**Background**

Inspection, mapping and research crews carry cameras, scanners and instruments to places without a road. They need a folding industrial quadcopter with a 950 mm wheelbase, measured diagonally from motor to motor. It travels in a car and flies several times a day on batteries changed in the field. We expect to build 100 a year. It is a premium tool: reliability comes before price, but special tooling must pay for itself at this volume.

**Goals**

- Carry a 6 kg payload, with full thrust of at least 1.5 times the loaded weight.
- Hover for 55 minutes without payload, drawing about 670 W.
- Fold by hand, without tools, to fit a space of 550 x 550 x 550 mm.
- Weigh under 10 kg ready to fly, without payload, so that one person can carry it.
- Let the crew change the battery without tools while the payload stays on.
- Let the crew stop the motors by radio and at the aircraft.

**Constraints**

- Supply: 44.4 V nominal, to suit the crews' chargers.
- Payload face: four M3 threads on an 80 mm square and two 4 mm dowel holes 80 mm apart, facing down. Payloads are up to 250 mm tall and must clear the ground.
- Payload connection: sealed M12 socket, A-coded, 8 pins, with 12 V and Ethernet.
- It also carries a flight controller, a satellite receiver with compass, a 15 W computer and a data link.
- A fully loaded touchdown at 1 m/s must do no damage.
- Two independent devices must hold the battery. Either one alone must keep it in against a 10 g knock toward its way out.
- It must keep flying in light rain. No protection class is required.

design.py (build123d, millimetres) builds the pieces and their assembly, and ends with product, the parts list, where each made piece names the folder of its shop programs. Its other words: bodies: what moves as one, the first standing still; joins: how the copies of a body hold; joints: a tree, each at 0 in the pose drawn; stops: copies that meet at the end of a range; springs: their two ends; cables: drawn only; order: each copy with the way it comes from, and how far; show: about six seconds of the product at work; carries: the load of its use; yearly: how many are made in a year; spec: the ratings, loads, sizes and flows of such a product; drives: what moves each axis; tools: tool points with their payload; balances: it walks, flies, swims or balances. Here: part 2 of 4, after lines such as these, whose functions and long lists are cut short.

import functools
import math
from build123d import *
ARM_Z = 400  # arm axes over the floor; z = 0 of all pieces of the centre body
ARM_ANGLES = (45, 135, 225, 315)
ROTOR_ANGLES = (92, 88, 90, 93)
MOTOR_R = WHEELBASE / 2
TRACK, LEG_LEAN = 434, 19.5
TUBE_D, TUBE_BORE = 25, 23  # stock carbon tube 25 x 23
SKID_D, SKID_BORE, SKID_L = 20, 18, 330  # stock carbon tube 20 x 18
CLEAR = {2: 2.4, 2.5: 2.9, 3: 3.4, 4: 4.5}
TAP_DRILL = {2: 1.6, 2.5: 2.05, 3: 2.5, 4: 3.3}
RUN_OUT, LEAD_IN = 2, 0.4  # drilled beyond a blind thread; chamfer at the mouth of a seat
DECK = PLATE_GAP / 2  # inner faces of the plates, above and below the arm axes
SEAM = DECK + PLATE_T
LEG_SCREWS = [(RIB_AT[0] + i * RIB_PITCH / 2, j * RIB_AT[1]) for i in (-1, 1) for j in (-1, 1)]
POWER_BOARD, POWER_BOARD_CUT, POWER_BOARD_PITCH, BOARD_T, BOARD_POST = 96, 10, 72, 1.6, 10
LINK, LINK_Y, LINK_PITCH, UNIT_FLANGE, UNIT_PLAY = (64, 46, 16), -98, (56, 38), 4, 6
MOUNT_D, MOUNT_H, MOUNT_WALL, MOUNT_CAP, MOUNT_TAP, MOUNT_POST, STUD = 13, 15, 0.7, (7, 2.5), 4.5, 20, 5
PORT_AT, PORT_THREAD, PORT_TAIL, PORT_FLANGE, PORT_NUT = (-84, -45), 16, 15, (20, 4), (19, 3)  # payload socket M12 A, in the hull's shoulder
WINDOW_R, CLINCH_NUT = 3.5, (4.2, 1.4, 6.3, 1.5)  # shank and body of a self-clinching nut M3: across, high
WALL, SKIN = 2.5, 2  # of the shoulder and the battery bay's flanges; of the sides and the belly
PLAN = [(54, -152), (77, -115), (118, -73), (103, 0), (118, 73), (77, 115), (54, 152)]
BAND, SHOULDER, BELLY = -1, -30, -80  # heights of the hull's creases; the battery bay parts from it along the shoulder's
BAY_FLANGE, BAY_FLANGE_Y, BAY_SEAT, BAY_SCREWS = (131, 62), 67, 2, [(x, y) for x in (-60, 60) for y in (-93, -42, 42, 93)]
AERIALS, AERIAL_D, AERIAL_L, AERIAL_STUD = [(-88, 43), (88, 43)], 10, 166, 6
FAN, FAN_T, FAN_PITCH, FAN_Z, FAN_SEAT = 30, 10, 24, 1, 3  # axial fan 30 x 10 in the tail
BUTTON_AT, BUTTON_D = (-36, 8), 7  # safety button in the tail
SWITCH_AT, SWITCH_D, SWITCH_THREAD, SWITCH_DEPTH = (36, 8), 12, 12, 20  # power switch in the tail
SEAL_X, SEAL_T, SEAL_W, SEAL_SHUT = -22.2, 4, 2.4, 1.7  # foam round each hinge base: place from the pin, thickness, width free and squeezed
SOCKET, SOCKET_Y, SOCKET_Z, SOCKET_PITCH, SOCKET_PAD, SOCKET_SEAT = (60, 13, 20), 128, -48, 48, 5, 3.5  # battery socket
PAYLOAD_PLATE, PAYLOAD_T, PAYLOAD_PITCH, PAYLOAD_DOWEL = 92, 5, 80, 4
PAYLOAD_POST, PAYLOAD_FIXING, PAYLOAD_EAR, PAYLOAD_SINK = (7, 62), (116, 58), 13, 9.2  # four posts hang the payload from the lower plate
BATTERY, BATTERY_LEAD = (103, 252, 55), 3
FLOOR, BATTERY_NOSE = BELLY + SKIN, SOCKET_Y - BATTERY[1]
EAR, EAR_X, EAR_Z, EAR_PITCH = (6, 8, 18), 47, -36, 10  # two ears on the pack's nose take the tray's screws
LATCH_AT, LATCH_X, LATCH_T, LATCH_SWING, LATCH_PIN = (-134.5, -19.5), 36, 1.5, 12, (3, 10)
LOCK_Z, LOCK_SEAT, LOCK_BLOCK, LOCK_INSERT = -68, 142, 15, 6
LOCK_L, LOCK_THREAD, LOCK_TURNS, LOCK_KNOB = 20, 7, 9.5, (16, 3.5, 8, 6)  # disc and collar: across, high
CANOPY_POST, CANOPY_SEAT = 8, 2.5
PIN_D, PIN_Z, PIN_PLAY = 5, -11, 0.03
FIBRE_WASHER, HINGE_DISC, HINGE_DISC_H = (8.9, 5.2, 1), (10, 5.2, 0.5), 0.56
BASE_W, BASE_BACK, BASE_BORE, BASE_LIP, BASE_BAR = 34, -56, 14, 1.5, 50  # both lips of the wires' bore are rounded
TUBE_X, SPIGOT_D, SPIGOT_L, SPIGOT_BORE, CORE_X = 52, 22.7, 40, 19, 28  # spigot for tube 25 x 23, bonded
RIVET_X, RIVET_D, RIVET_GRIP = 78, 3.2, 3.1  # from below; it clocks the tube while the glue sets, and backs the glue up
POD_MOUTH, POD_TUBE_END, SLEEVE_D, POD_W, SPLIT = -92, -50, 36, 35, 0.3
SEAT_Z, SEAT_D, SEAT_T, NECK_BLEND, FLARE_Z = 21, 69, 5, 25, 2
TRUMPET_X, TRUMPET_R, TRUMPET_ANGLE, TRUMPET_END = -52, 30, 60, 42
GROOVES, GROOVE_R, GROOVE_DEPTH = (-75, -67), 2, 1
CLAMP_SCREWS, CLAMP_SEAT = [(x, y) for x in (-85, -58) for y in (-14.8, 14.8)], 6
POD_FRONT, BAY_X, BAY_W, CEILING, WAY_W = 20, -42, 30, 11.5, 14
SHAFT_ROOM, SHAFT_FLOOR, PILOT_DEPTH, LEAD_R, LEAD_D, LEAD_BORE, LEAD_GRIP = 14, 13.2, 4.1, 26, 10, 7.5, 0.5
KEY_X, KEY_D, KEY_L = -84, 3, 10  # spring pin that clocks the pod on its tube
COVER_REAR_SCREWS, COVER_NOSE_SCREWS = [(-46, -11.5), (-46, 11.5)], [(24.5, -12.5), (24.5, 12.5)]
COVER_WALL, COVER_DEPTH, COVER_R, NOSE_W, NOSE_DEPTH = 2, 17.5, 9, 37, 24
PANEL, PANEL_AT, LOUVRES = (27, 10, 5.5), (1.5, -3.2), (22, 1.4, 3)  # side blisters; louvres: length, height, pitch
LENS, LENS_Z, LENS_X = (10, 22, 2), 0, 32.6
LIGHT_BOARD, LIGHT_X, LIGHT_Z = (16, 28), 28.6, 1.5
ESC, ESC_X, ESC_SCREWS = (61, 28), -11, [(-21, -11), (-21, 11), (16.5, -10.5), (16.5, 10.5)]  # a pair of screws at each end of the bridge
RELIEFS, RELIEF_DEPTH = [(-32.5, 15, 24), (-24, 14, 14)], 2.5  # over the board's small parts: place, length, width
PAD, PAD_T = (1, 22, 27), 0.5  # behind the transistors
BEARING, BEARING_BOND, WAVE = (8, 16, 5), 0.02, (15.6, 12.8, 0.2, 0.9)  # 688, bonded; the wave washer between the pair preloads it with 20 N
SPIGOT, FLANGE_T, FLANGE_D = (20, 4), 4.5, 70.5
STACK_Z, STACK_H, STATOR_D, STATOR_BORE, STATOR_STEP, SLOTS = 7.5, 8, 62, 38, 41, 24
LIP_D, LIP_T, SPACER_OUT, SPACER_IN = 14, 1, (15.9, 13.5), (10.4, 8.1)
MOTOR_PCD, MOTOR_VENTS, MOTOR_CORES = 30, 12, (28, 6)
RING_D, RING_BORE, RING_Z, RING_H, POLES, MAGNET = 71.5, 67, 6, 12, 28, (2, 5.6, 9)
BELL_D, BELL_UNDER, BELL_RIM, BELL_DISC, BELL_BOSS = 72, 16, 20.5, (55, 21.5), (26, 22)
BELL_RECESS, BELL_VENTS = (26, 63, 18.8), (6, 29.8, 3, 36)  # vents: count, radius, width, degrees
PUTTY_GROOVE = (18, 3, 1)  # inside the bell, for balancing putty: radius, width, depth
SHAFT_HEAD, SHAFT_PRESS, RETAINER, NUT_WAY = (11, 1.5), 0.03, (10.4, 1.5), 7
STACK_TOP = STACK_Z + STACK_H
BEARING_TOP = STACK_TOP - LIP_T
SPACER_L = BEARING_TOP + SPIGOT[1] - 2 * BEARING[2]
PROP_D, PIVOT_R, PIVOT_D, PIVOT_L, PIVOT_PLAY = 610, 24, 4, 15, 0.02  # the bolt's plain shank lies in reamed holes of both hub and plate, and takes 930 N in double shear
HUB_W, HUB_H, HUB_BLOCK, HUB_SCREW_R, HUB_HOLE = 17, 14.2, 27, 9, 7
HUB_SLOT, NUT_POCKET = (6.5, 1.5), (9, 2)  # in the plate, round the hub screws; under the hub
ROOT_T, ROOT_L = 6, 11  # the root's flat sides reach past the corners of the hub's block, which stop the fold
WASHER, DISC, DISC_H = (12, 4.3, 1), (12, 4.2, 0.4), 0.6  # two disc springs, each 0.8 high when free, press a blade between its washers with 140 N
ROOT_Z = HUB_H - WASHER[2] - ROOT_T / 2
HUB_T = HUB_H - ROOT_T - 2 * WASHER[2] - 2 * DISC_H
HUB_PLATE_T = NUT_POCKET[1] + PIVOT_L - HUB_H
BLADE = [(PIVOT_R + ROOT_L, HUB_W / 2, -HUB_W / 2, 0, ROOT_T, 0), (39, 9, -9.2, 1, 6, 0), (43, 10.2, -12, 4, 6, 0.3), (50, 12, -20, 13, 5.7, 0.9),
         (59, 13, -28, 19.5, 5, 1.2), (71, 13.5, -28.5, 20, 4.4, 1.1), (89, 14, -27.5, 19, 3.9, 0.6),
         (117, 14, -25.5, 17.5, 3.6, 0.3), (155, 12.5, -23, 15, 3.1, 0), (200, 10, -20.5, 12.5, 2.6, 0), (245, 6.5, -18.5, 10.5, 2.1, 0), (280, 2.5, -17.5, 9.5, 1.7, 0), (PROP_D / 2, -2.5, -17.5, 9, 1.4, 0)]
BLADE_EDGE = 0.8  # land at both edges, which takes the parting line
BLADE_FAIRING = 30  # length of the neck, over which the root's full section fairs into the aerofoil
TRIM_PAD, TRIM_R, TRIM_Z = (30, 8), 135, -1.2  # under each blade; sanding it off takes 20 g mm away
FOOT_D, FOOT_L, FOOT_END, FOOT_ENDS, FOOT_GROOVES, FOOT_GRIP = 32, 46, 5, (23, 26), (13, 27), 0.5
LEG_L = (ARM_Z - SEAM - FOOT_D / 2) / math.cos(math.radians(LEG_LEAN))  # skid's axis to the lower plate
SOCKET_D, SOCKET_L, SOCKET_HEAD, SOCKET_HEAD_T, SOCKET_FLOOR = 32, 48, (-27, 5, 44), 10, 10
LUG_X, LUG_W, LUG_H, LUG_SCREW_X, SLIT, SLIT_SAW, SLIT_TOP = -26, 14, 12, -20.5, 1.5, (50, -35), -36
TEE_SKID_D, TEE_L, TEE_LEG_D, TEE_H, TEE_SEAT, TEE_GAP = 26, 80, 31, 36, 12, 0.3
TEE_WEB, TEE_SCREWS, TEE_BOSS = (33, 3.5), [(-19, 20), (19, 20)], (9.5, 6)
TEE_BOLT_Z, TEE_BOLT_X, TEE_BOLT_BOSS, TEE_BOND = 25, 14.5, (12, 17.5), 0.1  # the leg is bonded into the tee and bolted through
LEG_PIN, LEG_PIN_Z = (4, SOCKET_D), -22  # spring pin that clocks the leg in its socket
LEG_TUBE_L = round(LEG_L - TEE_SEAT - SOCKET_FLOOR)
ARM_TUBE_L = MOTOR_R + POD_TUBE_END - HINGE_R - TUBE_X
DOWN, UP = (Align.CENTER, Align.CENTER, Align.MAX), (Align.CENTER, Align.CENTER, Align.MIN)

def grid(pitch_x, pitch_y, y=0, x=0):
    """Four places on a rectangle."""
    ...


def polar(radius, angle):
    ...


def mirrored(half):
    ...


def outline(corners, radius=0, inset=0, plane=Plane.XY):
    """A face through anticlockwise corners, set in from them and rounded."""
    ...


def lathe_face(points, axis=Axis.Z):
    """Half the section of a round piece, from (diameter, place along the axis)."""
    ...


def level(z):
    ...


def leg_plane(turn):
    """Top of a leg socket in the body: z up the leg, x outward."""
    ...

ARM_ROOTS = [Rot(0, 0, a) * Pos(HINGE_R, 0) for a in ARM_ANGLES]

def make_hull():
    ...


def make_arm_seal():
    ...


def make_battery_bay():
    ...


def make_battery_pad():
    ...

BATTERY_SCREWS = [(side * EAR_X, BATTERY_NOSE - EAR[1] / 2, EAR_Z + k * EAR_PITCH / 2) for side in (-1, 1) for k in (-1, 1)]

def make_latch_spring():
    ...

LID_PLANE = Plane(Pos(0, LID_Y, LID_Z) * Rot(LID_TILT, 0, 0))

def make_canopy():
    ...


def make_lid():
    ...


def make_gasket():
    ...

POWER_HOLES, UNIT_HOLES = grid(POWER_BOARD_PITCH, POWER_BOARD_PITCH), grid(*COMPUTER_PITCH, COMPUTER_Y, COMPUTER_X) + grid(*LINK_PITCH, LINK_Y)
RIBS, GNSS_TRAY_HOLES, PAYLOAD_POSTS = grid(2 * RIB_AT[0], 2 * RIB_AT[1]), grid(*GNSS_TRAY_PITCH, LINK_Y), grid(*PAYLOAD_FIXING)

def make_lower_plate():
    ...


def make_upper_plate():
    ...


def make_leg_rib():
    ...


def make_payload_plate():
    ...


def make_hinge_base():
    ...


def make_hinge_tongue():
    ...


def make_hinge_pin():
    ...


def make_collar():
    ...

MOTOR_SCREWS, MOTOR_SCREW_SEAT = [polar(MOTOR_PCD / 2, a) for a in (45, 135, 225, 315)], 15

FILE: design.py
POD_TAP, FLARE_TOP = 6, SEAT_Z - SEAT_T
FLARE = [(POD_W / 2, FLARE_Z), (POD_W / 2 + 6.5, FLARE_Z + 9), (SEAT_D / 2 + 0.5, FLARE_TOP)]  # three points of the hollow under the motor


def pod_plan():
    with BuildSketch() as plan:
        Circle(SEAT_D / 2)
        Rectangle(-POD_MOUTH, POD_W, align=(Align.MAX, Align.CENTER))
        fillet(plan.vertices().filter_by(lambda v: POD_MOUTH + 1 < v.X < 0), NECK_BLEND)
    return plan.sketch


def trumpet_face():
    """The neck's profile about the arm's axis: sleeve, hollow, then a cone."""
    r, (dy, dx) = SLEEVE_D / 2, polar(TRUMPET_R, TRUMPET_ANGLE)
    bend = (TRUMPET_X + dx, r + TRUMPET_R - dy)
    end = (bend[0] + (TRUMPET_END - bend[1]) / math.tan(math.radians(TRUMPET_ANGLE)), TRUMPET_END)
    with BuildSketch() as profile:
        with BuildLine():
            Polyline(bend, end, (SEAT_D, TRUMPET_END), (SEAT_D, 0), (POD_MOUTH, 0), (POD_MOUTH, r), (TRUMPET_X, r))
            RadiusArc((TRUMPET_X, r), bend, -TRUMPET_R)
        make_face()
    return profile.sketch


def flared_section(bottom, top, x):
    """Across the pod: upright sides that flare out under the motor."""
    with BuildSketch(Plane.YZ.offset(x)) as section:
        with BuildLine():
            ThreePointArc(*FLARE)
            Polyline(FLARE[2], (FLARE[2][0], top), (0, top), (0, bottom), (POD_W / 2, bottom), FLARE[0])
        make_face()
        mirror(about=Plane.YZ)
    return section.sketch


def sleeve_grooves():
    return [Solid.make_torus(SLEEVE_D / 2 + GROOVE_R - GROOVE_DEPTH, GROOVE_R, Plane.YZ.offset(x)) for x in GROOVES]


def pod_bay():
    """Room for the speed controller, and the wires' way to it."""
    with BuildSketch() as bay:
        with Locations((BAY_X, 0)):
            RectangleRounded(SEAT_D - BAY_X, BAY_W, 3.5, align=(Align.MIN, Align.CENTER))
            RectangleRounded(WAY_W * 2, WAY_W, 3.5)
    return bay.sketch


def pod_relief():
    with BuildSketch() as relief:
        for x, length, width in RELIEFS:
            with Locations((x, 0)):
                RectangleRounded(length, width, 2.5)
    return relief.sketch


def make_pod():
    with BuildPart() as pod:
        extrude(flared_section(SPLIT, SEAT_Z, POD_MOUTH), SEAT_D - POD_MOUTH)
        extrude(pod_plan(), SEAT_Z + 1, mode=Mode.INTERSECT)
        revolve(trumpet_face(), Axis.X, mode=Mode.INTERSECT)
        add(sleeve_grooves(), mode=Mode.SUBTRACT)
        with Locations(Plane.YZ.offset(POD_TUBE_END)):  # seat for a 25 tube
            Cylinder(TUBE_D / 2, -POD_MOUTH, align=DOWN, mode=Mode.SUBTRACT)
        # Room for the cover's nose; bay and wire way
        with Locations((POD_FRONT, 0, FLARE_TOP)):
            Box(SEAT_D, 2 * SEAT_D, SEAT_Z, align=(Align.MIN, Align.CENTER, Align.MAX), mode=Mode.SUBTRACT)
        extrude(pod_bay(), CEILING, mode=Mode.SUBTRACT)
        extrude(level(CEILING) * pod_relief(), RELIEF_DEPTH, mode=Mode.SUBTRACT)
        # Motor face: pilot 20, 4 x M3 on a 30 circle
        with Locations((0, 0, SEAT_Z)):
            Cylinder(SPIGOT[0] / 2, PILOT_DEPTH, align=DOWN, mode=Mode.SUBTRACT)
            Cone(SPIGOT[0] / 2, SPIGOT[0] / 2 + LEAD_IN, LEAD_IN, align=DOWN, mode=Mode.SUBTRACT)
            Cylinder(SHAFT_ROOM / 2, SEAT_Z - SHAFT_FLOOR, align=DOWN, mode=Mode.SUBTRACT)
            with Locations((LEAD_R, 0)):
                Cylinder(LEAD_D / 2, SEAT_T, align=DOWN, mode=Mode.SUBTRACT)
        with Locations(*MOTOR_SCREWS):
            Cylinder(CLEAR[3] / 2, SEAT_Z, align=UP, mode=Mode.SUBTRACT)
            Cylinder(3, MOTOR_SCREW_SEAT, align=UP, mode=Mode.SUBTRACT)
        with Locations(*CLAMP_SCREWS):
            Cylinder(CLEAR[2.5] / 2, SEAT_Z, align=UP, mode=Mode.SUBTRACT)
            with Locations((0, 0, CLAMP_SEAT)):
                Cylinder(2.5, SEAT_Z, align=UP, mode=Mode.SUBTRACT)
        # Threads M2.5 for the cover and the speed controller
        with Locations(*((x, y, SPLIT) for x, y in COVER_REAR_SCREWS), *((x, y, CEILING) for x, y in ESC_SCREWS)):
            Cylinder(1.25, POD_TAP, align=UP, mode=Mode.SUBTRACT)
            Cylinder(TAP_DRILL[2.5] / 2, POD_TAP + RUN_OUT, align=UP, mode=Mode.SUBTRACT)
        with Locations(*COVER_NOSE_SCREWS):
            Cylinder(1.25, SEAT_Z, align=UP, mode=Mode.SUBTRACT)
    return pod.part


def make_pod_clamp():
    with BuildPart() as clamp:
        revolve(lathe_face([(TUBE_D, POD_MOUTH), (SLEEVE_D, POD_MOUTH), (SLEEVE_D, POD_TUBE_END), (TUBE_D, POD_TUBE_END)], Axis.X), Axis.X)
        add(sleeve_grooves(), mode=Mode.SUBTRACT)
        split(bisect_by=level(-SPLIT), keep=Keep.BOTTOM)
        with Locations(*CLAMP_SCREWS):
            Cylinder(1.25, SLEEVE_D, align=DOWN, mode=Mode.SUBTRACT)
        with Locations((KEY_X, 0)):
            Cylinder(KEY_D / 2, SLEEVE_D, align=DOWN, mode=Mode.SUBTRACT)
    return clamp.part


def trough(x, radius, wall=0):
    """Across the pod's cover: a U that is open at the pod's underside."""
    with BuildSketch(Plane.YZ.offset(x)) as section:
        with Locations((0, SPLIT + wall)):
            Rectangle(POD_W - 2 * wall, COVER_DEPTH + SPLIT, align=(Align.CENTER, Align.MAX))
        fillet(section.vertices().group_by(Axis.Y)[0], radius - wall)
    return section.sketch


COVER_REAR_SEAT, COVER_NOSE_SEAT = SPLIT - 5, FLARE_TOP - 6


def make_pod_cover():
    back, blend, round_r = POD_TUBE_END + SPLIT, PANEL_AT[0] - PANEL[0] / 2 - 8, POD_W / 2 - 0.5
    with BuildPart() as cover:
        loft([trough(back, round_r), trough(blend, COVER_R), trough(POD_FRONT + SPLIT, COVER_R)], ruled=True)
        # Nose: it carries the pod's flare round the front and hangs below the trough
        with BuildPart(mode=Mode.PRIVATE) as nose:
            extrude(flared_section(-COVER_DEPTH / 2, SEAT_Z, POD_FRONT + SPLIT), SEAT_D)
            with BuildSketch(Plane.YZ.offset(POD_FRONT - 4)):
                with Locations((0, SPLIT)):
                    Rectangle(NOSE_W, NOSE_DEPTH + SPLIT, align=(Align.CENTER, Align.MAX))
                fillet(vertices().group_by(Axis.Y)[0], NOSE_W / 2 - 3)
            extrude(amount=SEAT_D)
            with Locations((0, 0, FLARE_TOP)):
                Cylinder(SEAT_D / 2, FLARE_TOP + NOSE_DEPTH + 1, align=DOWN, mode=Mode.INTERSECT)
        add(nose.part)
        with BuildPart(mode=Mode.PRIVATE) as blisters:
            with Locations((PANEL_AT[0], 0, PANEL_AT[1])):
                Box(PANEL[0], POD_W + 2 * PANEL[2], PANEL[1])
            fillet(blisters.edges().filter_by(Axis.Z), 2.5)
            with Locations((0, 0, SPLIT)):
                Box(SEAT_D, POD_W + 0.6, PANEL[1], align=UP, mode=Mode.SUBTRACT)
        add(blisters.part)
        loft([trough(back - 1, round_r, COVER_WALL), trough(blend, COVER_R, COVER_WALL), trough(POD_FRONT + 1, COVER_R, COVER_WALL)], ruled=True, mode=Mode.SUBTRACT)
        with BuildSketch(Plane.XZ):
            with Locations((PANEL_AT[0], PANEL_AT[1] - 1.4)), GridLocations(0, LOUVRES[2], 1, 2):
                Rectangle(LOUVRES[0], LOUVRES[1])
        extrude(amount=POD_W, both=True, mode=Mode.SUBTRACT)
        # Room for the leads, slots for the light board
        with Locations((POD_FRONT - 1, 0, FLARE_TOP)):
            Box(LENS_X - POD_FRONT, LIGHT_BOARD[0] - 2, FLARE_TOP + COVER_DEPTH - COVER_WALL, align=(Align.MIN, Align.CENTER, Align.MAX), mode=Mode.SUBTRACT)
        with Locations((LIGHT_X - 0.25, 0, LIGHT_Z - LIGHT_BOARD[1] / 2)):
            Box(BOARD_T + 0.5, LIGHT_BOARD[0] + 0.6, 2 * LIGHT_BOARD[1], align=(Align.MIN, Align.CENTER, Align.MIN), mode=Mode.SUBTRACT)
        # Window and its rebate
        for x, inset in ((LENS_X, -0.3), (LENS_X - 2, 1)):
            with BuildSketch(Plane.YZ.offset(x)):
                with Locations((0, LENS_Z)):
                    RectangleRounded(LENS[0] - 2 * inset, LENS[1] - 2 * inset, 2 - inset)
            extrude(amount=5, mode=Mode.SUBTRACT)
        # Screw bosses and wells
        with BuildPart(mode=Mode.PRIVATE) as bosses:
            with Locations(*((x, y, SPLIT) for x, y in COVER_REAR_SCREWS)):
                Cylinder(3.6, COVER_DEPTH, align=DOWN)
            loft([trough(back, round_r, 0.5), trough(blend, COVER_R, 0.5)], mode=Mode.INTERSECT)
        add(bosses.part)
        for places, seat in ((COVER_REAR_SCREWS, COVER_REAR_SEAT), (COVER_NOSE_SCREWS, COVER_NOSE_SEAT)):
            with Locations(*((x, y, seat) for x, y in places)):
                Cylinder(CLEAR[2.5] / 2, SEAT_Z, align=UP, mode=Mode.SUBTRACT)
                Cylinder(2.5, 2 * NOSE_DEPTH, align=DOWN, mode=Mode.SUBTRACT)
    return cover.part


def make_lens():
    with BuildPart() as lens:
        with BuildSketch():
            RectangleRounded(LENS[0], LENS[1], 2)
        extrude(amount=LENS[2])
    return lens.part


# ================================================================ Motor
MOTOR_TAP, SHAFT_TAP = 7, 7
MOTOR_BASE_UNDER = [(SPIGOT[0] - 0.85, -SPIGOT[1]), (SPIGOT[0] - 0.05, 0.4 - SPIGOT[1]), (SPIGOT[0] - 0.05, 0), (SEAT_D, 0), (FLANGE_D, 1.5), (FLANGE_D, FLANGE_T)]
MOTOR_BASE_TOP = [(STATOR_BORE - 1.05, STACK_TOP), (STATOR_BORE - 0.05, STACK_TOP - 0.5), (STATOR_BORE - 0.05, STACK_Z), (STATOR_STEP, STACK_Z), (STATOR_STEP, FLANGE_T), (FLANGE_D, FLANGE_T)]
MOTOR_BASE_BORE = [(BEARING[1] + 0.6, -SPIGOT[1]), (BEARING[1] + BEARING_BOND, 0.3 - SPIGOT[1]), (BEARING[1] + BEARING_BOND, BEARING_TOP), (LIP_D, BEARING_TOP), (LIP_D, STACK_TOP)]  # seat for two bearings 688
RING_TOP = RING_Z + RING_H
BELL_BELOW = [(SPACER_IN[0], BEARING_TOP), (SPACER_IN[0], BELL_UNDER), (RING_BORE - 0.65, BELL_UNDER), (RING_BORE - 0.05, BELL_UNDER + 0.3), (RING_BORE - 0.05, RING_TOP), (BELL_D, RING_TOP), (BELL_D, BELL_RIM - 1)]
BELL_ABOVE = [BELL_BOSS, (BELL_BOSS[0] + 1, BELL_DISC[1]), (BELL_DISC[0] - 2, BELL_DISC[1]), (BELL_DISC[0], BELL_RIM), (BELL_D - 2, BELL_RIM), (BELL_D, BELL_RIM - 1)]
HUB_SCREWS, PIVOTS = [(-HUB_SCREW_R, 0), (HUB_SCREW_R, 0)], [(-PIVOT_R, 0), (PIVOT_R, 0)]
VENT_ANGLES = [(k + 0.5) * 360 / BELL_VENTS[0] for k in range(BELL_VENTS[0])]


def make_motor_base():
    with BuildPart() as base:
        revolve(lathe_face(MOTOR_BASE_UNDER + MOTOR_BASE_TOP[-2::-1] + MOTOR_BASE_BORE[::-1]), Axis.Z)
        with PolarLocations(LEAD_R, MOTOR_VENTS):  # lightening holes; one passes the leads
            Cylinder(LEAD_D / 2, FLANGE_T, align=UP, mode=Mode.SUBTRACT)
        with PolarLocations(MOTOR_CORES[0] / 2 + 0.5, 4):
            Cylinder(MOTOR_CORES[1] / 2, STACK_TOP, align=UP, mode=Mode.SUBTRACT)
        with Locations(*MOTOR_SCREWS):
            Cylinder(1.5, MOTOR_TAP, align=UP, mode=Mode.SUBTRACT)
            Cylinder(TAP_DRILL[3] / 2, STACK_TOP, align=UP, mode=Mode.SUBTRACT)
    return base.part


def make_bell():
    _, radius, width, sweep = BELL_VENTS
    inner, outer, top = BELL_RECESS
    with BuildPart() as bell:
        revolve(lathe_face([(BEARING[0], BEARING_TOP), *BELL_BELOW, *BELL_ABOVE[-2::-1], (BEARING[0], BELL_BOSS[1])]), Axis.Z)
        chamfer(bell.edges().filter_by(GeomType.CIRCLE).filter_by(lambda e: e.radius < BEARING[0] / 2 + 0.1), LEAD_IN)
        revolve(lathe_face([(inner, 0), (outer, 0), (outer, top), (inner, top)]), Axis.Z, mode=Mode.SUBTRACT)  # room for the windings
        with BuildSketch(level(top)):
            Circle(PUTTY_GROOVE[0] + PUTTY_GROOVE[1] / 2)
            Circle(PUTTY_GROOVE[0] - PUTTY_GROOVE[1] / 2, mode=Mode.SUBTRACT)
        extrude(amount=PUTTY_GROOVE[2], mode=Mode.SUBTRACT)
        with BuildSketch(level(top)):
            for angle in VENT_ANGLES:
                SlotArc(Edge.make_circle(radius, start_angle=angle - sweep / 2, end_angle=angle + sweep / 2), width)
            with Locations(*PIVOTS):  # room for the blades' nuts
                Circle(NUT_WAY / 2)
        extrude(amount=BELL_BOSS[1] - top, mode=Mode.SUBTRACT)
        with Locations(*HUB_SCREWS):  # propeller face: 2 x M3, 18 apart
            Cylinder(1.5, BELL_BOSS[1], align=UP, mode=Mode.SUBTRACT)
    return bell.part


SHAFT_END = 0.2 - SPIGOT[1]
SHAFT_TURNED = [(BEARING[0] - 0.8, SHAFT_END), (BEARING[0], SHAFT_END + 0.4), (BEARING[0], BEARING_TOP), (BEARING[0] + SHAFT_PRESS, BEARING_TOP + LEAD_IN), (BEARING[0] + SHAFT_PRESS, BELL_BOSS[1] - 1), (BEARING[0] - 0.4, BELL_BOSS[1] - 1),
                (BEARING[0] - 0.4, BELL_BOSS[1]), (SHAFT_HEAD[0] - 0.05, BELL_BOSS[1]), (SHAFT_HEAD[0] - 0.05, BELL_BOSS[1] + SHAFT_HEAD[1])]


def make_motor_shaft():
    with BuildPart() as shaft:
        revolve(lathe_face([(0, SHAFT_END), *SHAFT_TURNED, (0, SHAFT_TURNED[-1][1])]), Axis.Z)
        with Locations((0, 0, SHAFT_END)):
            Cylinder(1.5, SHAFT_TAP, align=UP, mode=Mode.SUBTRACT)
            Cylinder(TAP_DRILL[3] / 2, SHAFT_TAP + RUN_OUT, align=UP, mode=Mode.SUBTRACT)
    return shaft.part


def sleeve(outer, bore, length):
    with BuildPart() as ring:
        with BuildSketch():
            Circle(outer / 2)
            Circle(bore / 2, mode=Mode.SUBTRACT)
        extrude(amount=length)
    return ring.part


def make_outer_spacer():
    return sleeve(*SPACER_OUT, SPACER_L - WAVE[3])


def make_inner_spacer():
    return sleeve(*SPACER_IN, SPACER_L)


def make_retainer():
    return sleeve(RETAINER[0], CLEAR[3], RETAINER[1])


# ================================================================ Propeller
def make_hub():
    with BuildPart() as hub:
        with BuildSketch():
            SlotCenterToCenter(2 * PIVOT_R, HUB_W)
        extrude(amount=HUB_T)
        Box(HUB_BLOCK, HUB_W, HUB_H, align=UP)
        Cylinder(SHAFT_HEAD[0] / 2, SHAFT_HEAD[1] + 0.5, align=UP, mode=Mode.SUBTRACT)  # pilot on the shaft's head
        Cone(SHAFT_HEAD[0] / 2 + LEAD_IN, SHAFT_HEAD[0] / 2, LEAD_IN, align=UP, mode=Mode.SUBTRACT)
        Cylinder(HUB_HOLE / 2, HUB_H, align=UP, mode=Mode.SUBTRACT)
        with Locations(*HUB_SCREWS):
            Cylinder(CLEAR[3] / 2, HUB_H, align=UP, mode=Mode.SUBTRACT)
        with Locations(*PIVOTS):
            Cylinder(PIVOT_D / 2, HUB_T, align=UP, mode=Mode.SUBTRACT)
            Cylinder(NUT_POCKET[0] / 2, NUT_POCKET[1], align=UP, mode=Mode.SUBTRACT)
    return hub.part


def make_hub_plate():
    with BuildPart() as plate:
        with BuildSketch():
            SlotCenterToCenter(2 * PIVOT_R, HUB_W)
            Circle(HUB_HOLE / 2, mode=Mode.SUBTRACT)
            with Locations(*HUB_SCREWS):
                Circle(CLEAR[3] / 2, mode=Mode.SUBTRACT)
            with Locations(*PIVOTS):
                Circle(PIVOT_D / 2, mode=Mode.SUBTRACT)
        extrude(amount=HUB_PLATE_T)
        with BuildSketch(level(HUB_PLATE_T)):
            SlotCenterToCenter(2 * HUB_SCREW_R, HUB_SLOT[0])
        extrude(amount=-HUB_SLOT[1], mode=Mode.SUBTRACT)
    return plate.part


def stations(rows, count=40):
    """Rows at steps that grow toward the tip, on curves that leave the root in line with it and pass through the given rows without overshooting them."""
    rates = [[(v - u) / (b[0] - a[0]) for u, v in zip(a, b)] for a, b in zip(rows, rows[1:])]
    slopes = [[1, 0, 0, 0, 0, 0], *([2 * p * q / (p + q) if p * q > 0 else 0 for p, q in zip(a, b)] for a, b in zip(rates, rates[1:])), rates[-1]]
    for i in range(count):
        r = rows[0][0] + (rows[-1][0] - rows[0][0]) * (i / (count - 1)) ** 2
        k = max(j for j in range(len(rates)) if rows[j][0] <= r)
        h = rows[k + 1][0] - rows[k][0]
        t = (r - rows[k][0]) / h
        yield [(1 + 2 * t) * (1 - t) ** 2 * a + t * (1 - t) ** 2 * h * p + t * t * (3 - 2 * t) * b + t * t * (t - 1) * h * q for a, b, p, q in zip(rows[k], rows[k + 1], slopes[k], slopes[k + 1])]


def chord_point(row, hand, y, rise=0):
    """A point over a blade station's chord line."""
    radius, _, _, pitch, _, height = row
    return Vector(radius - PIVOT_R, hand * y, height + y * math.tan(math.radians(pitch)) + rise)

def aerofoil(row, hand):
    """A flat-bottomed section, thickest a third of the way back. Toward the root it turns symmetric, and its edges deepen until it is the root's rectangle."""
    radius, lead, trail, _, thickness, _ = row
    out = radius - BLADE[0][0]
    edge = BLADE_EDGE + (ROOT_T - BLADE_EDGE) * math.cos(math.pi / 2 * min(out / BLADE_FAIRING, 1)) ** 2
    upper, sides = 0.5 + 0.35 * min(out / 60, 1), []
    for share, way in ((upper, 1), (upper - 1, -1)):
        poles = [(0, 0), (0.02, 0.87), (0.33, 1.73), (1, 0)][::way]  # share of the chord, share of the thickness
        sides.append(Edge.make_bezier(*(chord_point(row, hand, lead + s * (trail - lead), way * edge / 2 + share * (thickness - edge) * t) for s, t in poles)))
    top, bottom = sides
    return Face(Wire([top, Edge.make_line(top @ 1, bottom @ 0), bottom, Edge.make_line(bottom @ 1, top @ 0)]))


def blade(hand):
    with BuildPart() as piece:
        loft([aerofoil(row, hand) for row in stations(BLADE)])
        with BuildSketch():
            Circle(HUB_W / 2)
            Rectangle(ROOT_L, HUB_W, align=(Align.MIN, Align.CENTER))
        extrude(amount=ROOT_T / 2, both=True)
        Cylinder(PIVOT_D / 2 + 0.1, ROOT_T, mode=Mode.SUBTRACT)
        # Trim pad
        row = min(stations(BLADE), key=lambda r: abs(r[0] - TRIM_R))
        with BuildSketch(Plane(Pos(chord_point(row, hand, (row[1] + row[2]) / 2, TRIM_Z)) * Rot(hand * row[3], 0, 0))):
            SlotOverall(*TRIM_PAD)
        extrude(amount=-TRIM_Z, taper=-45)
    return piece.part


def make_blade_ccw():
    return blade(1)


def make_blade_cw():
    return blade(-1)


# ================================================================ Landing gear
def socket_head(play=0):
    inner, outer, width = SOCKET_HEAD
    with BuildSketch() as head:
        with Locations(((inner + outer) / 2, 0)):
            RectangleRounded(outer - inner + 2 * play, width + 2 * play, 2)
        Circle(SOCKET_D / 2 + play)
        fillet(head.vertices().filter_by(lambda v: v.X > outer - 0.1 and 1 < abs(v.Y) < SOCKET_D / 2 + play), 6.5 - play)
    return head.sketch


def socket_barrel():
    with BuildSketch() as barrel:
        Circle(SOCKET_D / 2)
        Rectangle(-LUG_X, LUG_W, align=(Align.MAX, Align.CENTER))
        fillet(barrel.vertices().filter_by(lambda v: LUG_X + 1 < v.X < 0), 6.5)
        fillet(barrel.vertices().group_by(Axis.X)[0], 1.5)
    return barrel.sketch


def socket_relief():
    with BuildSketch(Plane.XZ) as relief:
        with Locations((-SOCKET_D / 2 - 0.5, LUG_H - SOCKET_L)):
            RectangleRounded(20, SOCKET_L - LUG_H - SOCKET_HEAD_T - 1, 4.5, align=(Align.MAX, Align.MIN))
    return relief.sketch


SOCKET_FACE = Plane(Rot(0, LEG_LEAN, 0))  # lies against the lower plate
SOCKET_HOLES = [(x - leg_plane(0).origin.X, y) for x, y in LEG_SCREWS]
SOCKET_TAP, LUG_SCREW_Z = 6, LUG_H / 2 - SOCKET_L


def make_leg_socket():
    saw_d, saw_x = SLIT_SAW
    with BuildPart() as socket:
        extrude(level(-SOCKET_HEAD_T) * socket_head(), 2 * SOCKET_HEAD_T + 2)
        split(bisect_by=SOCKET_FACE, keep=Keep.BOTTOM)
        extrude(level(-SOCKET_L) * socket_barrel(), SOCKET_L - SOCKET_HEAD_T)
        with Locations(Pos(0, 0, -SOCKET_L) * Rot(180, 0, 0)):  # seat for a 25 tube
            CounterSinkHole(TUBE_D / 2, TUBE_D / 2 + LEAD_IN, SOCKET_L - SOCKET_FLOOR, 90)
        # Relief over the clamping lug, and the slit
        extrude(socket_relief(), SOCKET_D / 2, both=True, mode=Mode.SUBTRACT)
        with BuildSketch(Plane.XZ):
            with Locations((saw_x, SLIT_TOP - saw_d / 2)):
                SlotCenterToCenter(saw_d, saw_d, rotation=90)
        extrude(amount=SLIT / 2, both=True, mode=Mode.SUBTRACT)
        with Locations(Pos(LUG_SCREW_X, 0, LUG_SCREW_Z) * Rot(-90, 0, 0)):
            Cylinder(2, LUG_W, align=DOWN, mode=Mode.SUBTRACT)
            Cylinder(CLEAR[4] / 2, LUG_W, align=UP, mode=Mode.SUBTRACT)
            with Locations((0, 0, LUG_W / 2 - 0.5)):
                Cylinder(4, LUG_W, align=UP, mode=Mode.SUBTRACT)
        with Locations((0, 0, LEG_PIN_Z)):
            Cylinder(LEG_PIN[0] / 2, SOCKET_D + 2, rotation=(90, 0, 0), mode=Mode.SUBTRACT)
        with Locations(SOCKET_FACE), Locations(*SOCKET_HOLES):
            Cylinder(1.5, SOCKET_TAP, align=DOWN, mode=Mode.SUBTRACT)
            Cylinder(TAP_DRILL[3] / 2, SOCKET_TAP + RUN_OUT, align=DOWN, mode=Mode.SUBTRACT)
    return socket.part


TEE_NUT_X, TEE_PIN_X = 3.7, SKID_D / 2 + 1.2


def make_tee_half():
    reach, web_t = TEE_WEB
    with BuildPart() as tee:
        with Locations(Rot(90, 0, 0)):
            Cylinder(TEE_SKID_D / 2, TEE_L)
        chamfer(tee.edges().filter_by(GeomType.CIRCLE), 0.8)
        revolve(lathe_face([(0, 0), (TEE_SKID_D - 1, 0), (TEE_LEG_D, TEE_SEAT), (TEE_LEG_D, TEE_H), (0, TEE_H)]), Axis.Z)
        extrude(outline([(reach, TEE_SKID_D / 2 - 2), (TEE_LEG_D / 2 + 1, TEE_H - 1), (-TEE_LEG_D / 2 - 1, TEE_H - 1), (-reach, TEE_SKID_D / 2 - 2)], 2, plane=Plane.YZ), web_t)
        with Locations(Plane.YZ), Locations(*TEE_SCREWS):
            Cylinder(TEE_BOSS[0] / 2, TEE_BOSS[1], align=UP)
        with Locations(Plane.YZ), Locations((0, TEE_BOLT_Z)):
            Cylinder(TEE_BOLT_BOSS[0] / 2, TEE_BOLT_BOSS[1], align=UP)
        split(bisect_by=Plane.YZ.offset(TEE_GAP), keep=Keep.TOP)
        with Locations(Rot(90, 0, 0)):  # seats for a 20 and a 25 tube
            Cylinder(SKID_D / 2, TEE_L, mode=Mode.SUBTRACT)
        with Locations((0, 0, TEE_SEAT)):
            Cylinder((TUBE_D + TEE_BOND) / 2, TEE_H, align=UP, mode=Mode.SUBTRACT)
        # Pockets that take either a screw's head or its nut
        for places, x, d, flats in ((TEE_SCREWS, TEE_NUT_X, 3, 5.8), ([(0, 0)], TEE_PIN_X, 3, 5.8), ([(0, TEE_BOLT_Z)], TEE_BOLT_X, 4, 7.3)):
            with BuildSketch(Plane.YZ.offset(x)):
                with Locations(*places):
                    RegularPolygon(flats / 2, 6, major_radius=False)
            extrude(amount=TEE_LEG_D / 2, mode=Mode.SUBTRACT)
            with Locations(Plane.YZ), Locations(*places):
                Cylinder(CLEAR[d] / 2, TEE_LEG_D, mode=Mode.SUBTRACT)
    return tee.part


def make_foot():
    closed, mouth = FOOT_ENDS
    with BuildPart() as foot:
        with BuildSketch(Plane.XZ):
            with BuildLine():
                Polyline((closed / 2, 0), (0, 0), (0, FOOT_END), (SKID_D / 2 - FOOT_GRIP, FOOT_END), (SKID_D / 2 - FOOT_GRIP, FOOT_L), (mouth / 2, FOOT_L))
                TangentArc((FOOT_D / 2, FOOT_GROOVES[1]), (mouth / 2, FOOT_L), tangent=(0, 1))
                Line((FOOT_D / 2, FOOT_GROOVES[0]), (FOOT_D / 2, FOOT_GROOVES[1]))
                TangentArc((FOOT_D / 2, FOOT_GROOVES[0]), (closed / 2, 0), tangent=(0, -1))
            make_face()
            with Locations(*((FOOT_D / 2, z) for z in FOOT_GROOVES)):
                Circle(1.2, mode=Mode.SUBTRACT)
        revolve(axis=Axis.Z)
    return foot.part


# ================================================================ Bought pieces, drawn simply to their sizes
HEADS = {"ISO4762": {2.5: (4.5, 2.5, 2), 3: (5.5, 3, 2.5), 4: (7, 4, 3)}, "ISO7380": {2.5: (4.7, 1.4, 1.5), 3: (5.7, 1.65, 2), 4: (7.6, 2.2, 2.5), 6: (10.5, 3.3, 4)},
         "ISO10642": {4: (9, 2.48, 2.5)}}  # across, high, key


def make_screw(standard, d, length):
    across, high, key = HEADS[standard][d]
    shank = [(0, -length), (d - 0.6, -length), (d, 0.3 - length)]
    head = {"ISO4762": [(d, 0), (across, 0), (across, high - 0.3), (across - 0.6, high), (0, high)],
            "ISO7380": [(d, 0), (across, 0), (across, 0.25), (across - 1.2, high * 0.7), (key + 0.7, high), (0, high)],
            "ISO10642": [(d, -high), (across, 0), (0, 0)]}[standard]
    with BuildPart() as screw:
        revolve(lathe_face(shank + head), Axis.Z)
        with BuildSketch(level(head[-1][1])):
            RegularPolygon(key / 2, 6, major_radius=False)
        extrude(amount=-high * 0.55, mode=Mode.SUBTRACT)
    return screw.part


def make_hexagon(d, flats, length, stud=0, collar=0):
    """A nut or standoff from z = 0 up; with a stud below it, or a lock nut's collar on top."""
    with BuildPart() as piece:
        with BuildSketch():
            RegularPolygon(flats / 2, 6, major_radius=False)
        extrude(amount=length)
        if collar:
            Cylinder(flats / 2 - 0.15, length + collar, align=UP)
        with Locations((0, 0, length + collar)):
            Cylinder(d / 2, 3 * d if stud else length + collar, align=DOWN, mode=Mode.SUBTRACT)
        if stud:
            Cylinder(d / 2, stud, align=DOWN)
    return piece.part


def make_insert(d, length):
    with BuildPart() as insert:
        Cylinder(d / 2 + 0.5, length, align=DOWN)
        Cylinder(d / 2, length, align=DOWN, mode=Mode.SUBTRACT)
    return insert.part


PIVOT_THREAD = 5


def make_shoulder_screw():
    d = PIVOT_D - PIVOT_PLAY
    with BuildPart() as screw:
        revolve(lathe_face([(0, -PIVOT_THREAD), (3, -PIVOT_THREAD), (3, 0), (d - 0.4, 0), (d, 0.2), (d, PIVOT_L), (8, PIVOT_L), (8, PIVOT_L + 1.2), (7, PIVOT_L + 1.8), (0, PIVOT_L + 1.8)]), Axis.Z)
        with BuildSketch(level(PIVOT_L + 1.8)):
            RegularPolygon(1, 6, major_radius=False)
        extrude(amount=-1.3, mode=Mode.SUBTRACT)
    return screw.part


def make_blind_rivet():
    """As set, with what stays of its mandrel."""
    back = -RIVET_GRIP
    with BuildPart() as rivet:
        revolve(lathe_face([(0, back - 4.5), (3, back - 4.5), (3.5, back - 3.2), (4.6, back - 1.3), (RIVET_D, back), (RIVET_D, 0), (6.7, 0), (6.7, 0.45), (4.3, 1.05), (2, 1.3), (2, 0.4), (0, 0.4)]), Axis.Z)
    return rivet.part


def make_wave_washer():
    outer, bore, thickness, height = WAVE
    wave = (height - thickness) / 2
    rims = [Edge.make_spline([(*polar(d / 2, a), wave + wave * math.cos(math.radians(3 * a))) for a in range(0, 360, 10)], periodic=True) for d in (bore, outer)]
    with BuildPart() as washer:
        extrude(Face.make_surface_from_curves(*rims), amount=thickness, dir=(0, 0, 1))
    return washer.part


def make_o_ring():
    with BuildPart() as ring:
        Torus((27.5 + 1.5) / 2, 1.5 / 2)
    return ring.part


def make_disc_spring(outer, bore, thickness, height):
    with BuildPart() as disc:
        revolve(lathe_face([(outer, 0), (outer, thickness), (bore, height), (bore, height - thickness)]), Axis.Z)
    return disc.part


def make_spring_pin(d, length):
    with BuildPart() as pin:
        Cylinder(d / 2, length, align=UP)
        chamfer(pin.edges().filter_by(GeomType.CIRCLE), 0.3)
        Cylinder(0.3 * d, length, align=UP, mode=Mode.SUBTRACT)
        Box(0.4, d, length, align=(Align.CENTER, Align.MAX, Align.MIN), mode=Mode.SUBTRACT)
    return pin.part


def make_clinch_nut():
    shank, depth, body, height = CLINCH_NUT
    with BuildPart() as nut:
        revolve(lathe_face([(3, -depth), (shank, -depth), (shank, 0), (body, 0), (body, height), (3, height)]), Axis.Z)
    return nut.part


def make_arm_tube():
    with BuildPart() as tube:
        Cylinder(TUBE_D / 2, ARM_TUBE_L, align=UP)
        Cylinder(TUBE_BORE / 2, ARM_TUBE_L, align=UP, mode=Mode.SUBTRACT)
        with Locations(Pos(0, 0, ARM_TUBE_L + KEY_X - POD_TUBE_END) * Rot(0, 90, 0)):
            Cylinder(KEY_D / 2 + 0.05, TUBE_D, align=UP, mode=Mode.SUBTRACT)
        with Locations(Pos(0, 0, RIVET_X - TUBE_X) * Rot(0, 90, 0)):
            Cylinder(RIVET_D / 2 + 0.05, TUBE_D, align=UP, mode=Mode.SUBTRACT)
    return tube.part


def make_leg_tube():
    with BuildPart() as tube:
        add(sleeve(TUBE_D, TUBE_BORE, LEG_TUBE_L))
        for z, turn in ((TEE_BOLT_Z, (0, 90, 0)), (LEG_L + LEG_PIN_Z, (90, 0, 0))):
            with Locations((0, 0, z - TEE_SEAT)):
                Cylinder(LEG_PIN[0] / 2 + 0.05, TUBE_D + 2, rotation=turn, mode=Mode.SUBTRACT)
    return tube.part


def make_skid_tube():
    with BuildPart() as tube:
        Cylinder(SKID_D / 2, SKID_L)
        Cylinder(SKID_BORE / 2, SKID_L, mode=Mode.SUBTRACT)
        Cylinder(CLEAR[3] / 2, SKID_D, rotation=(0, 90, 0), mode=Mode.SUBTRACT)
    return tube.part


TOOTH, COIL = (3, 6.8), (21.5, 29.4, 5.4, 2.5)  # tooth: stem and shoe; coil: from, to, width, overhang


def make_stator_stack():
    with BuildPart() as stack:
        with BuildSketch(level(STACK_Z)):
            Circle(COIL[0])
            with PolarLocations(0, SLOTS):
                Rectangle(STATOR_D / 2, TOOTH[0], align=(Align.MIN, Align.CENTER))
            with PolarLocations(COIL[1], SLOTS):
                Rectangle(3, TOOTH[1], align=(Align.MIN, Align.CENTER))
            Circle(STATOR_D / 2, mode=Mode.INTERSECT)
            Circle(STATOR_BORE / 2, mode=Mode.SUBTRACT)
        extrude(amount=STACK_H)
    return stack.part


def make_stator_windings():
    inner, outer, width, overhang = COIL
    with BuildPart() as windings:
        with BuildSketch(level(STACK_Z - overhang)):
            with PolarLocations(inner, SLOTS):
                Rectangle(outer - inner, width, align=(Align.MIN, Align.CENTER))
        extrude(amount=STACK_H + 2 * overhang)
        with BuildSketch(level(STACK_Z)):
            with PolarLocations(inner, SLOTS):
                Rectangle(outer - inner, TOOTH[0], align=(Align.MIN, Align.CENTER))
        extrude(amount=STACK_H, mode=Mode.SUBTRACT)
        with BuildSketch(level(STACK_Z - overhang)):  # links between the coils
            Circle(inner + 1)
            Circle(inner - 0.5, mode=Mode.SUBTRACT)
        extrude(amount=1.5)
    return windings.part


def make_magnet_ring():
    thick, wide, high = MAGNET
    with BuildPart() as ring:
        with BuildSketch(level(RING_Z)):
            Circle(RING_D / 2)
            Circle(RING_BORE / 2, mode=Mode.SUBTRACT)
        extrude(amount=RING_H)
        with BuildSketch(level(BELL_UNDER - 0.2)):
            with PolarLocations(RING_BORE / 2 - thick, POLES):
                Rectangle(thick + 0.5, wide, align=(Align.MIN, Align.CENTER))
        extrude(amount=-high)
    return ring.part


UNIT_TAP = 6


def make_unit(size, holes, fins=0, ports=0):
    """A cased unit, tapped M3 from below, with cooling fins or two rows of sockets on top."""
    width, length, height = size
    with BuildPart() as unit:
        with BuildSketch():
            RectangleRounded(width, length, 2.5)
        extrude(amount=height)
        with Locations((0, 0, height)):
            if fins:
                with GridLocations(width / (fins + 1), 0, fins, 1):
                    Box(width / (fins + 1) - 1.6, length, height / 2.5, align=DOWN, mode=Mode.SUBTRACT)
            if ports:
                with GridLocations(width / (ports + 0.5), length - 12, ports, 2):
                    Box(width / (ports + 0.5) - 2, 4.5, 4, align=DOWN, mode=Mode.SUBTRACT)
        if holes:
            with Locations(*holes):
                Cylinder(1.5, UNIT_TAP, align=UP, mode=Mode.SUBTRACT)
    return unit.part


def make_flanged_unit(size, pitch, fins):
    """A finned unit that is screwed down through its corners."""
    with BuildPart() as unit:
        add(make_unit(size, [], fins))
        with Locations(*((x, y, UNIT_FLANGE) for x, y in grid(*pitch))):
            Box(9, 9, size[2], align=UP, mode=Mode.SUBTRACT)
            Cylinder(CLEAR[3] / 2, UNIT_FLANGE, align=DOWN, mode=Mode.SUBTRACT)
    return unit.part


def make_rubber_mount():
    """A thin, vented ball between two hexagon caps."""
    flats, cap = MOUNT_CAP
    with BuildPart() as mount:
        with Locations((0, 0, MOUNT_H / 2)):
            Sphere(MOUNT_D / 2)
            Sphere(MOUNT_D / 2 - MOUNT_WALL, mode=Mode.SUBTRACT)
            Cylinder(0.75, MOUNT_D + 1, rotation=(90, 0, 0), mode=Mode.SUBTRACT)
        with BuildSketch(level(0), level(MOUNT_H - cap)):
            RegularPolygon(flats / 2, 6, major_radius=False)
        extrude(amount=cap)
        Cylinder(1.5, STUD, align=DOWN)
        with Locations((0, 0, MOUNT_H)):
            Cylinder(2.3, MOUNT_TAP + 0.5, align=DOWN)
            Cylinder(1.5, MOUNT_TAP, align=DOWN, mode=Mode.SUBTRACT)
    return mount.part


CONTACTS, CONTACT_L, CONTACT_SINK = {-12: 7, 12: 6}, 12, 3  # place and diameter: the plus pin is the thicker
SIGNAL_PINS, SIGNAL_PIN = [(x, y) for x in (-3, 0, 3) for y in (-1.5, 1.5)], (1, 6)  # switch loop, CAN and its ground; short, so they part first
BATTERY_TAPS, LOCK_TAP = [(x, y - SOCKET_Y, z - FLOOR) for x, y, z in BATTERY_SCREWS], 8


def make_battery():  # cells, fuse, main switch and protection lie inside the case
    width, length, height = BATTERY
    with BuildPart() as pack:
        Box(width, length, height, align=(Align.CENTER, Align.MAX, Align.MIN))
        fillet(pack.edges().filter_by(Axis.Y), 4)
        chamfer(pack.faces().sort_by(Axis.Y)[-1].edges(), BATTERY_LEAD)
        with Locations(Pos(0, 0, SOCKET_Z - FLOOR) * Rot(-90, 0, 0)):  # the contacts are sleeves, sunk in the case where no finger or tool bridges them
            for x, d in CONTACTS.items():
                with Locations((x, 0)):
                    CounterBoreHole(d / 2 + 0.05, d / 2 + 0.5, CONTACT_SINK, CONTACT_L + 1)
            with Locations(*SIGNAL_PINS):
                CounterSinkHole(SIGNAL_PIN[0] / 2 + 0.05, 1.2, SIGNAL_PIN[1] + 1, 90)
        with Locations(Pos(0, 0, LOCK_Z - FLOOR) * Rot(-90, 0, 0)):
            Cylinder(2, LOCK_TAP, align=DOWN, mode=Mode.SUBTRACT)
        with Locations(*((side * (EAR_X - EAR[0] / 2), -length, EAR_Z - FLOOR) for side in (-1, 1))):
            Box(*EAR, align=(Align.CENTER, Align.MAX, Align.CENTER))
        with Locations(*BATTERY_TAPS):
            Cylinder(1.5, 2 * EAR[0], rotation=(0, 90, 0), mode=Mode.SUBTRACT)
    return pack.part


def make_lock_screw():
    """Its thin shank runs free in the insert that its thread has been screwed through."""
    disc_d, disc_h, collar_d, collar_h = LOCK_KNOB
    neck = LOCK_THREAD - LOCK_L
    with BuildPart() as screw:
        revolve(lathe_face([(0, -LOCK_L), (3, -LOCK_L), (4, 0.5 - LOCK_L), (4, neck), (2.8, neck), (2.8, 0), (collar_d, 0), (collar_d, collar_h), (disc_d, collar_h), (disc_d, collar_h + disc_h), (0, collar_h + disc_h)]), Axis.Z)
        with Locations((0, 0, collar_h)), PolarLocations(disc_d / 2, 24):
            Box(0.8, 0.8, disc_h, rotation=(0, 0, 45), align=UP, mode=Mode.SUBTRACT)
    return screw.part


def make_battery_socket():
    """Its back lies on z = 0; its pins are dead until the battery covers them and the power switch is on."""
    width, depth, height = SOCKET
    with BuildPart() as socket:
        with BuildSketch():
            RectangleRounded(width, height, 3)
        extrude(amount=depth)
        for x, d in CONTACTS.items():
            with Locations((x, 0, depth)):
                Cylinder(d / 2, CONTACT_L, align=UP)
        chamfer(socket.edges().group_by(Axis.Z)[-1], 1.5)
        with Locations((0, 0, depth)), Locations(*SIGNAL_PINS):
            Cylinder(SIGNAL_PIN[0] / 2, SIGNAL_PIN[1], align=UP)
        with GridLocations(SOCKET_PITCH, 0, 2, 1):
            Cylinder(1.5, UNIT_TAP + 2, align=UP, mode=Mode.SUBTRACT)
    return socket.part


TERMINAL, TERMINAL_PIN, TERMINAL_TAP = (13, 9), (1.3, 3.5), 8  # across and high; across and long
TERMINAL_PINS = [(2.54 * i, 2.54 * j) for i in range(-2, 3) for j in range(-2, 3) if 2 in (abs(i), abs(j))]
LUG, LUG_BARREL, LUG_ANGLE = (11, 2, 20.5), (6.8, 4.8, 9), 30  # palm's width and thickness, reach from the screw; barrel: across, bore, length


def make_battery_terminal():
    across, high = TERMINAL
    with BuildPart() as terminal:
        Box(across, across, high, align=UP)
        with Locations(*TERMINAL_PINS):
            Cylinder(TERMINAL_PIN[0] / 2, TERMINAL_PIN[1], align=DOWN)
        with Locations((0, 0, high)):
            Cylinder(3, TERMINAL_TAP, align=DOWN, mode=Mode.SUBTRACT)
    return terminal.part


def make_battery_lug():
    (width, thickness, reach), (across, bore, length) = LUG, LUG_BARREL
    with BuildPart() as lug:
        with BuildSketch():
            SlotCenterPoint((1, 0), (2, 0), width)
            Circle(3.2, mode=Mode.SUBTRACT)
        extrude(amount=thickness)
        with Locations(Pos(reach, 0, across / 2) * Rot(0, 90, 0)):
            Cylinder(across / 2, length, align=DOWN)
            Cylinder(bore / 2, length, align=DOWN, mode=Mode.SUBTRACT)
        extrude(outline([(width / 2, 0), (reach - length, 0), (reach - length, across - 1), (width / 2, thickness)], plane=Plane.XZ), bore / 2, both=True)
    return lug.part


def make_payload_socket():
    """Its flange lies on z = 0; the ring-shaped room takes a plug M12 x 1."""
    (flange_d, flange_t), d = PORT_FLANGE, PORT_THREAD
    with BuildPart() as socket:
        revolve(lathe_face([(0, -PORT_TAIL), (d, -PORT_TAIL), (d, 0), (flange_d, 0), (flange_d, flange_t), (12, flange_t), (12, flange_t - 9), (8.4, flange_t - 9), (8.4, flange_t - 0.5), (0, flange_t - 0.5)]), Axis.Z)
        with BuildSketch(level(flange_t)):
            Circle(0.45)
            with PolarLocations(2.75, 7):
                Circle(0.45)
        extrude(amount=-9, mode=Mode.SUBTRACT)
    return socket.part


def make_fan():
    with BuildPart() as fan:
        with BuildSketch():
            RectangleRounded(FAN, FAN, 2.5)
            Circle(FAN / 2 - 1, mode=Mode.SUBTRACT)
            Circle(7.5)
            with PolarLocations(7, 7):
                Rectangle(7.5, 1.2, align=(Align.MIN, Align.CENTER))
            with GridLocations(FAN_PITCH, FAN_PITCH, 2, 2):
                Circle(CLEAR[2.5] / 2, mode=Mode.SUBTRACT)
        extrude(amount=FAN_T)
    return fan.part


AERIAL_THREAD = 8


def make_aerial():
    with BuildPart() as aerial:
        revolve(lathe_face([(0, AERIAL_THREAD), (AERIAL_STUD, AERIAL_THREAD), (AERIAL_STUD, 0), (AERIAL_D + 2, 0), (AERIAL_D + 2, -24), (AERIAL_D + 1, -26), (AERIAL_D, -AERIAL_L), (0, -AERIAL_L)]), Axis.Z)
        fillet(aerial.edges().group_by(Axis.Z)[0], 3)
    return aerial.part


def make_button():
    with BuildPart() as button:
        revolve(lathe_face([(0, -14), (9.5, -14), (9.5, -SKIN), (BUTTON_D, -SKIN), (BUTTON_D, 3.5), (4, 3.5), (4, 7), (0, 7)]), Axis.Z)
    return button.part


def make_power_switch():
    d = SWITCH_D
    with BuildPart() as switch:
        revolve(lathe_face([(0, -SWITCH_DEPTH), (d - 2, -SWITCH_DEPTH), (d - 2, -SWITCH_THREAD), (d, -SWITCH_THREAD), (d, 0), (d + 2, 0), (d + 2, 0.7), (d + 0.4, 1.5), (d - 3, 1.5), (d - 3, 1.8), (0, 1.8)]), Axis.Z)
    return switch.part


def make_thermal_pad():
    with BuildPart() as pad:
        Box(*PAD[1:], PAD_T, align=UP)
    return pad.part


# ================================================================ Boards, bare
def board(corners, holes):
    with BuildPart() as bare:
        extrude(outline(corners), BOARD_T)
        for d, places in holes.items():
            with Locations(*places):
                Cylinder(d / 2, BOARD_T, align=UP, mode=Mode.SUBTRACT)
    return bare.part


def oblong(width, length, cut):
    """Corners of a rectangle whose own corners are cut off."""
    x, y = width / 2, length / 2
    return mirrored([(x - cut, -y), (x, cut - y), (x, y - cut), (x - cut, y)])


POWER_CORNERS, ESC_CORNERS, LIGHT_CORNERS = oblong(POWER_BOARD, POWER_BOARD, POWER_BOARD_CUT), oblong(*ESC, 2), oblong(*LIGHT_BOARD, 1)
# Where the cables end, in each board's own coordinates
MOTOR_PLUGS, SIGNAL_PLUGS = [(39, 22), (-39, 22), (-39, -22), (39, -22)], [(42, 6.5), (-42, 6.5), (-42, -6.5), (42, -6.5)]
TERMINALS, CONTROLLER_PLUG, BACKUP_PLUG = [(20, 39), (-10, 39)], (4, -42), (20, -42)  # plus, then minus
COMPUTER_PLUG, LINK_PLUG, PAYLOAD_PLUG = (-25, 42), (-13, -42), (-25, -42)
SUPPLY_PADS, PHASE_PADS, SIGNAL_PLUG, LIGHT_PLUG = [(-26.5, -9.5), (-26.5, 9.5)], [(12.2, -8.5), (12.2, 0), (12.2, 8.5)], (-18.3, 9.8), (-18.3, -9.8)
LIGHT_PADS, TERMINAL_HOLE, SUPPLY_HOLE = [(-2.5, -10.5), (2.5, -10.5)], 1.5, 2.2
TERMINAL_HOLES = [[(x + u, y + v) for u, v in TERMINAL_PINS] for x, y in TERMINALS]
ESC_HOLES = [(x - ESC_X, y) for x, y in ESC_SCREWS]


def make_power_board():
    return board(POWER_CORNERS, {3.2: POWER_HOLES, TERMINAL_HOLE: sum(TERMINAL_HOLES, [])})


def make_speed_controller():
    return board(ESC_CORNERS, {2.7: ESC_HOLES, SUPPLY_HOLE: SUPPLY_PADS})


def make_light_board():
    return board(LIGHT_CORNERS, {})


# ================================================================ Places
BODY = Pos(0, 0, ARM_Z)
FLIP, ALONG_X = Rot(180, 0, 0), Rot(0, 90, 0)
HINGES = [BODY * root for root in ARM_ROOTS]
PODS = [BODY * Rot(0, 0, a) * Pos(MOTOR_R, 0) for a in ARM_ANGLES]
MOTORS = [pod * Pos(0, 0, SEAT_Z) for pod in PODS]
ROTORS = [motor * Rot(0, 0, a) for motor, a in zip(MOTORS, ROTOR_ANGLES)]
HUBS = [rotor * Pos(0, 0, BELL_BOSS[1]) for rotor in ROTORS]
ROOTS = [hub * Rot(0, 0, turn) * Pos(PIVOT_R, 0, ROOT_Z) for hub in HUBS for turn in (0, 180)]
PINS = [hinge * Pos(0, -BASE_W / 2, PIN_Z) * Rot(-90, 0, 0) for hinge in HINGES]
SOCKETS = [BODY * leg_plane(turn).location for turn in (0, 180)]
TEES = [socket * Pos(0, 0, -LEG_L) for socket in SOCKETS]
TAIL = BODY * Pos(0, PLAN[-1][1]) * Rot(-90, 0, 0)  # z points aft, y down
PLUG = BODY * Pos(0, SOCKET_Y + SOCKET[1], SOCKET_Z) * Rot(90, 0, 0)
LATCH, LOCK = BODY * Pos(0, *LATCH_AT), BODY * Pos(0, LOCK_SEAT, LOCK_Z) * Rot(-90, 0, 0)
LID = BODY * LID_PLANE.location
FACING_OUT = Plane.YZ.location
BOARD_TOP, FAN_Z_IN = BOARD_POST + BOARD_T - DECK, -FAN_SEAT - FAN_T
TRAY_Z, PAYLOAD_Z, LUG_Z = BOARD_TOP + MOUNT_POST + MOUNT_H, -SEAM - PAYLOAD_POST[1], BOARD_TOP + TERMINAL[1]
GNSS_SEAT = BODY * Pos(0, LINK_Y, SEAM)


def at(frames, places, z, turn=Pos()):
    """The same places in each of several frames."""
    return [frame * Pos(x, y, z) * turn for frame in frames for x, y in places]


if __name__ == "__main__":
    cap, button, sunk = (functools.cache(functools.partial(make_screw, standard)) for standard in HEADS)
    base, tongue, pin, rivet, collar, o_ring = make_hinge_base(), make_hinge_tongue(), make_hinge_pin(), make_blind_rivet(), make_collar(), make_o_ring()
    fibre_washer, hinge_disc, wave_washer, terminal, lug = sleeve(*FIBRE_WASHER), make_disc_spring(*HINGE_DISC, HINGE_DISC_H), make_wave_washer(), make_battery_terminal(), make_battery_lug()
    pod, clamp, cover, lens, pad, controller, light = make_pod(), make_pod_clamp(), make_pod_cover(), make_lens(), make_thermal_pad(), make_speed_controller(), make_light_board()
    motor_base, stack, windings, magnets, bell, shaft = make_motor_base(), make_stator_stack(), make_stator_windings(), make_magnet_ring(), make_bell(), make_motor_shaft()
    outer_ring, inner_ring = sleeve(BEARING[1], 11, BEARING[2]), sleeve(10.6, BEARING[0], BEARING[2])
    outer_spacer, inner_spacer, retainer = make_outer_spacer(), make_inner_spacer(), make_retainer()
    hub, hub_plate, blade_ccw, blade_cw, pivot, washer = make_hub(), make_hub_plate(), make_blade_ccw(), make_blade_cw(), make_shoulder_screw(), sleeve(*WASHER)
    socket, tee, foot, skid, aerial, mount = make_leg_socket(), make_tee_half(), make_foot(), make_skid_tube(), make_aerial(), make_rubber_mount()
    arm_tube, leg_tube, rib, key, clinch_nut, disc = make_arm_tube(), make_leg_tube(), make_leg_rib(), make_spring_pin(KEY_D, KEY_L), make_clinch_nut(), make_disc_spring(*DISC, DISC_H)
    lock_nut, fan_insert, aerial_nut, insert = make_hexagon(3, 5.5, 2.4, collar=1.6), make_insert(2.5, 4), make_hexagon(AERIAL_STUD, 10, 3), make_insert(3, 4)
    mount_post, canopy_post = make_hexagon(3, 5.5, MOUNT_POST, stud=STUD + 1), make_hexagon(3, 5.5, CANOPY_POST)
    board_post, payload_post, large_lock_nut, leg_pin = make_hexagon(3, 5.5, BOARD_POST), make_hexagon(4, *PAYLOAD_POST), make_hexagon(4, 7, 3.2, collar=1.8), make_spring_pin(*LEG_PIN)
    seal, battery_pad, latch_pin, latch_spring = make_arm_seal(), make_battery_pad(), make_spring_pin(*LATCH_PIN), make_latch_spring()
    bearings = [motor * Pos(0, 0, z) for motor in MOTORS for z in (BEARING_TOP - BEARING[2], -SPIGOT[1])]
    assembly = Compound(children=[
        BODY * make_hull(),  # Hull-1
        BODY * make_canopy(),  # Canopy-1
        LID * make_lid(),  # Lid-1
        BODY * Pos(0, 0, SEAM) * make_gasket(),  # Gasket-1
        *[p * Pos(SEAL_X, 0, SEAM) * FACING_OUT * seal for p in HINGES],  # Arm seal
        BODY * Pos(0, 0, -SEAM) * make_lower_plate(),  # Lower plate-1
        BODY * Pos(0, 0, DECK) * make_upper_plate(),  # Upper plate-1
        BODY * make_battery_bay(),  # Battery bay-1
        *[p * button(3, 16) for p in at([BODY], BAY_SCREWS, SHOULDER - BAY_SEAT, FLIP)],  # Bay screw
        *[p * clinch_nut for p in at([BODY], BAY_SCREWS, -DECK)],  # Bay nut
        BODY * Pos(0, 0, PAYLOAD_Z) * make_payload_plate(),  # Payload plate-1
        *[p * sunk(4, 12) for p in at([BODY], PAYLOAD_POSTS, PAYLOAD_Z - PAYLOAD_T + 0.1, FLIP)],  # Payload plate screw
        *[p * payload_post for p in at([BODY], PAYLOAD_POSTS, PAYLOAD_Z)],  # Payload post

        *[p * button(4, 10) for p in at([BODY], PAYLOAD_POSTS, -DECK)],  # Payload post screw
        BODY * Pos(*PORT_AT, SHOULDER) * FLIP * make_payload_socket(),  # Payload socket-1
        BODY * Pos(*PORT_AT, SHOULDER + WALL) * make_hexagon(PORT_THREAD, *PORT_NUT),  # Payload socket nut-1
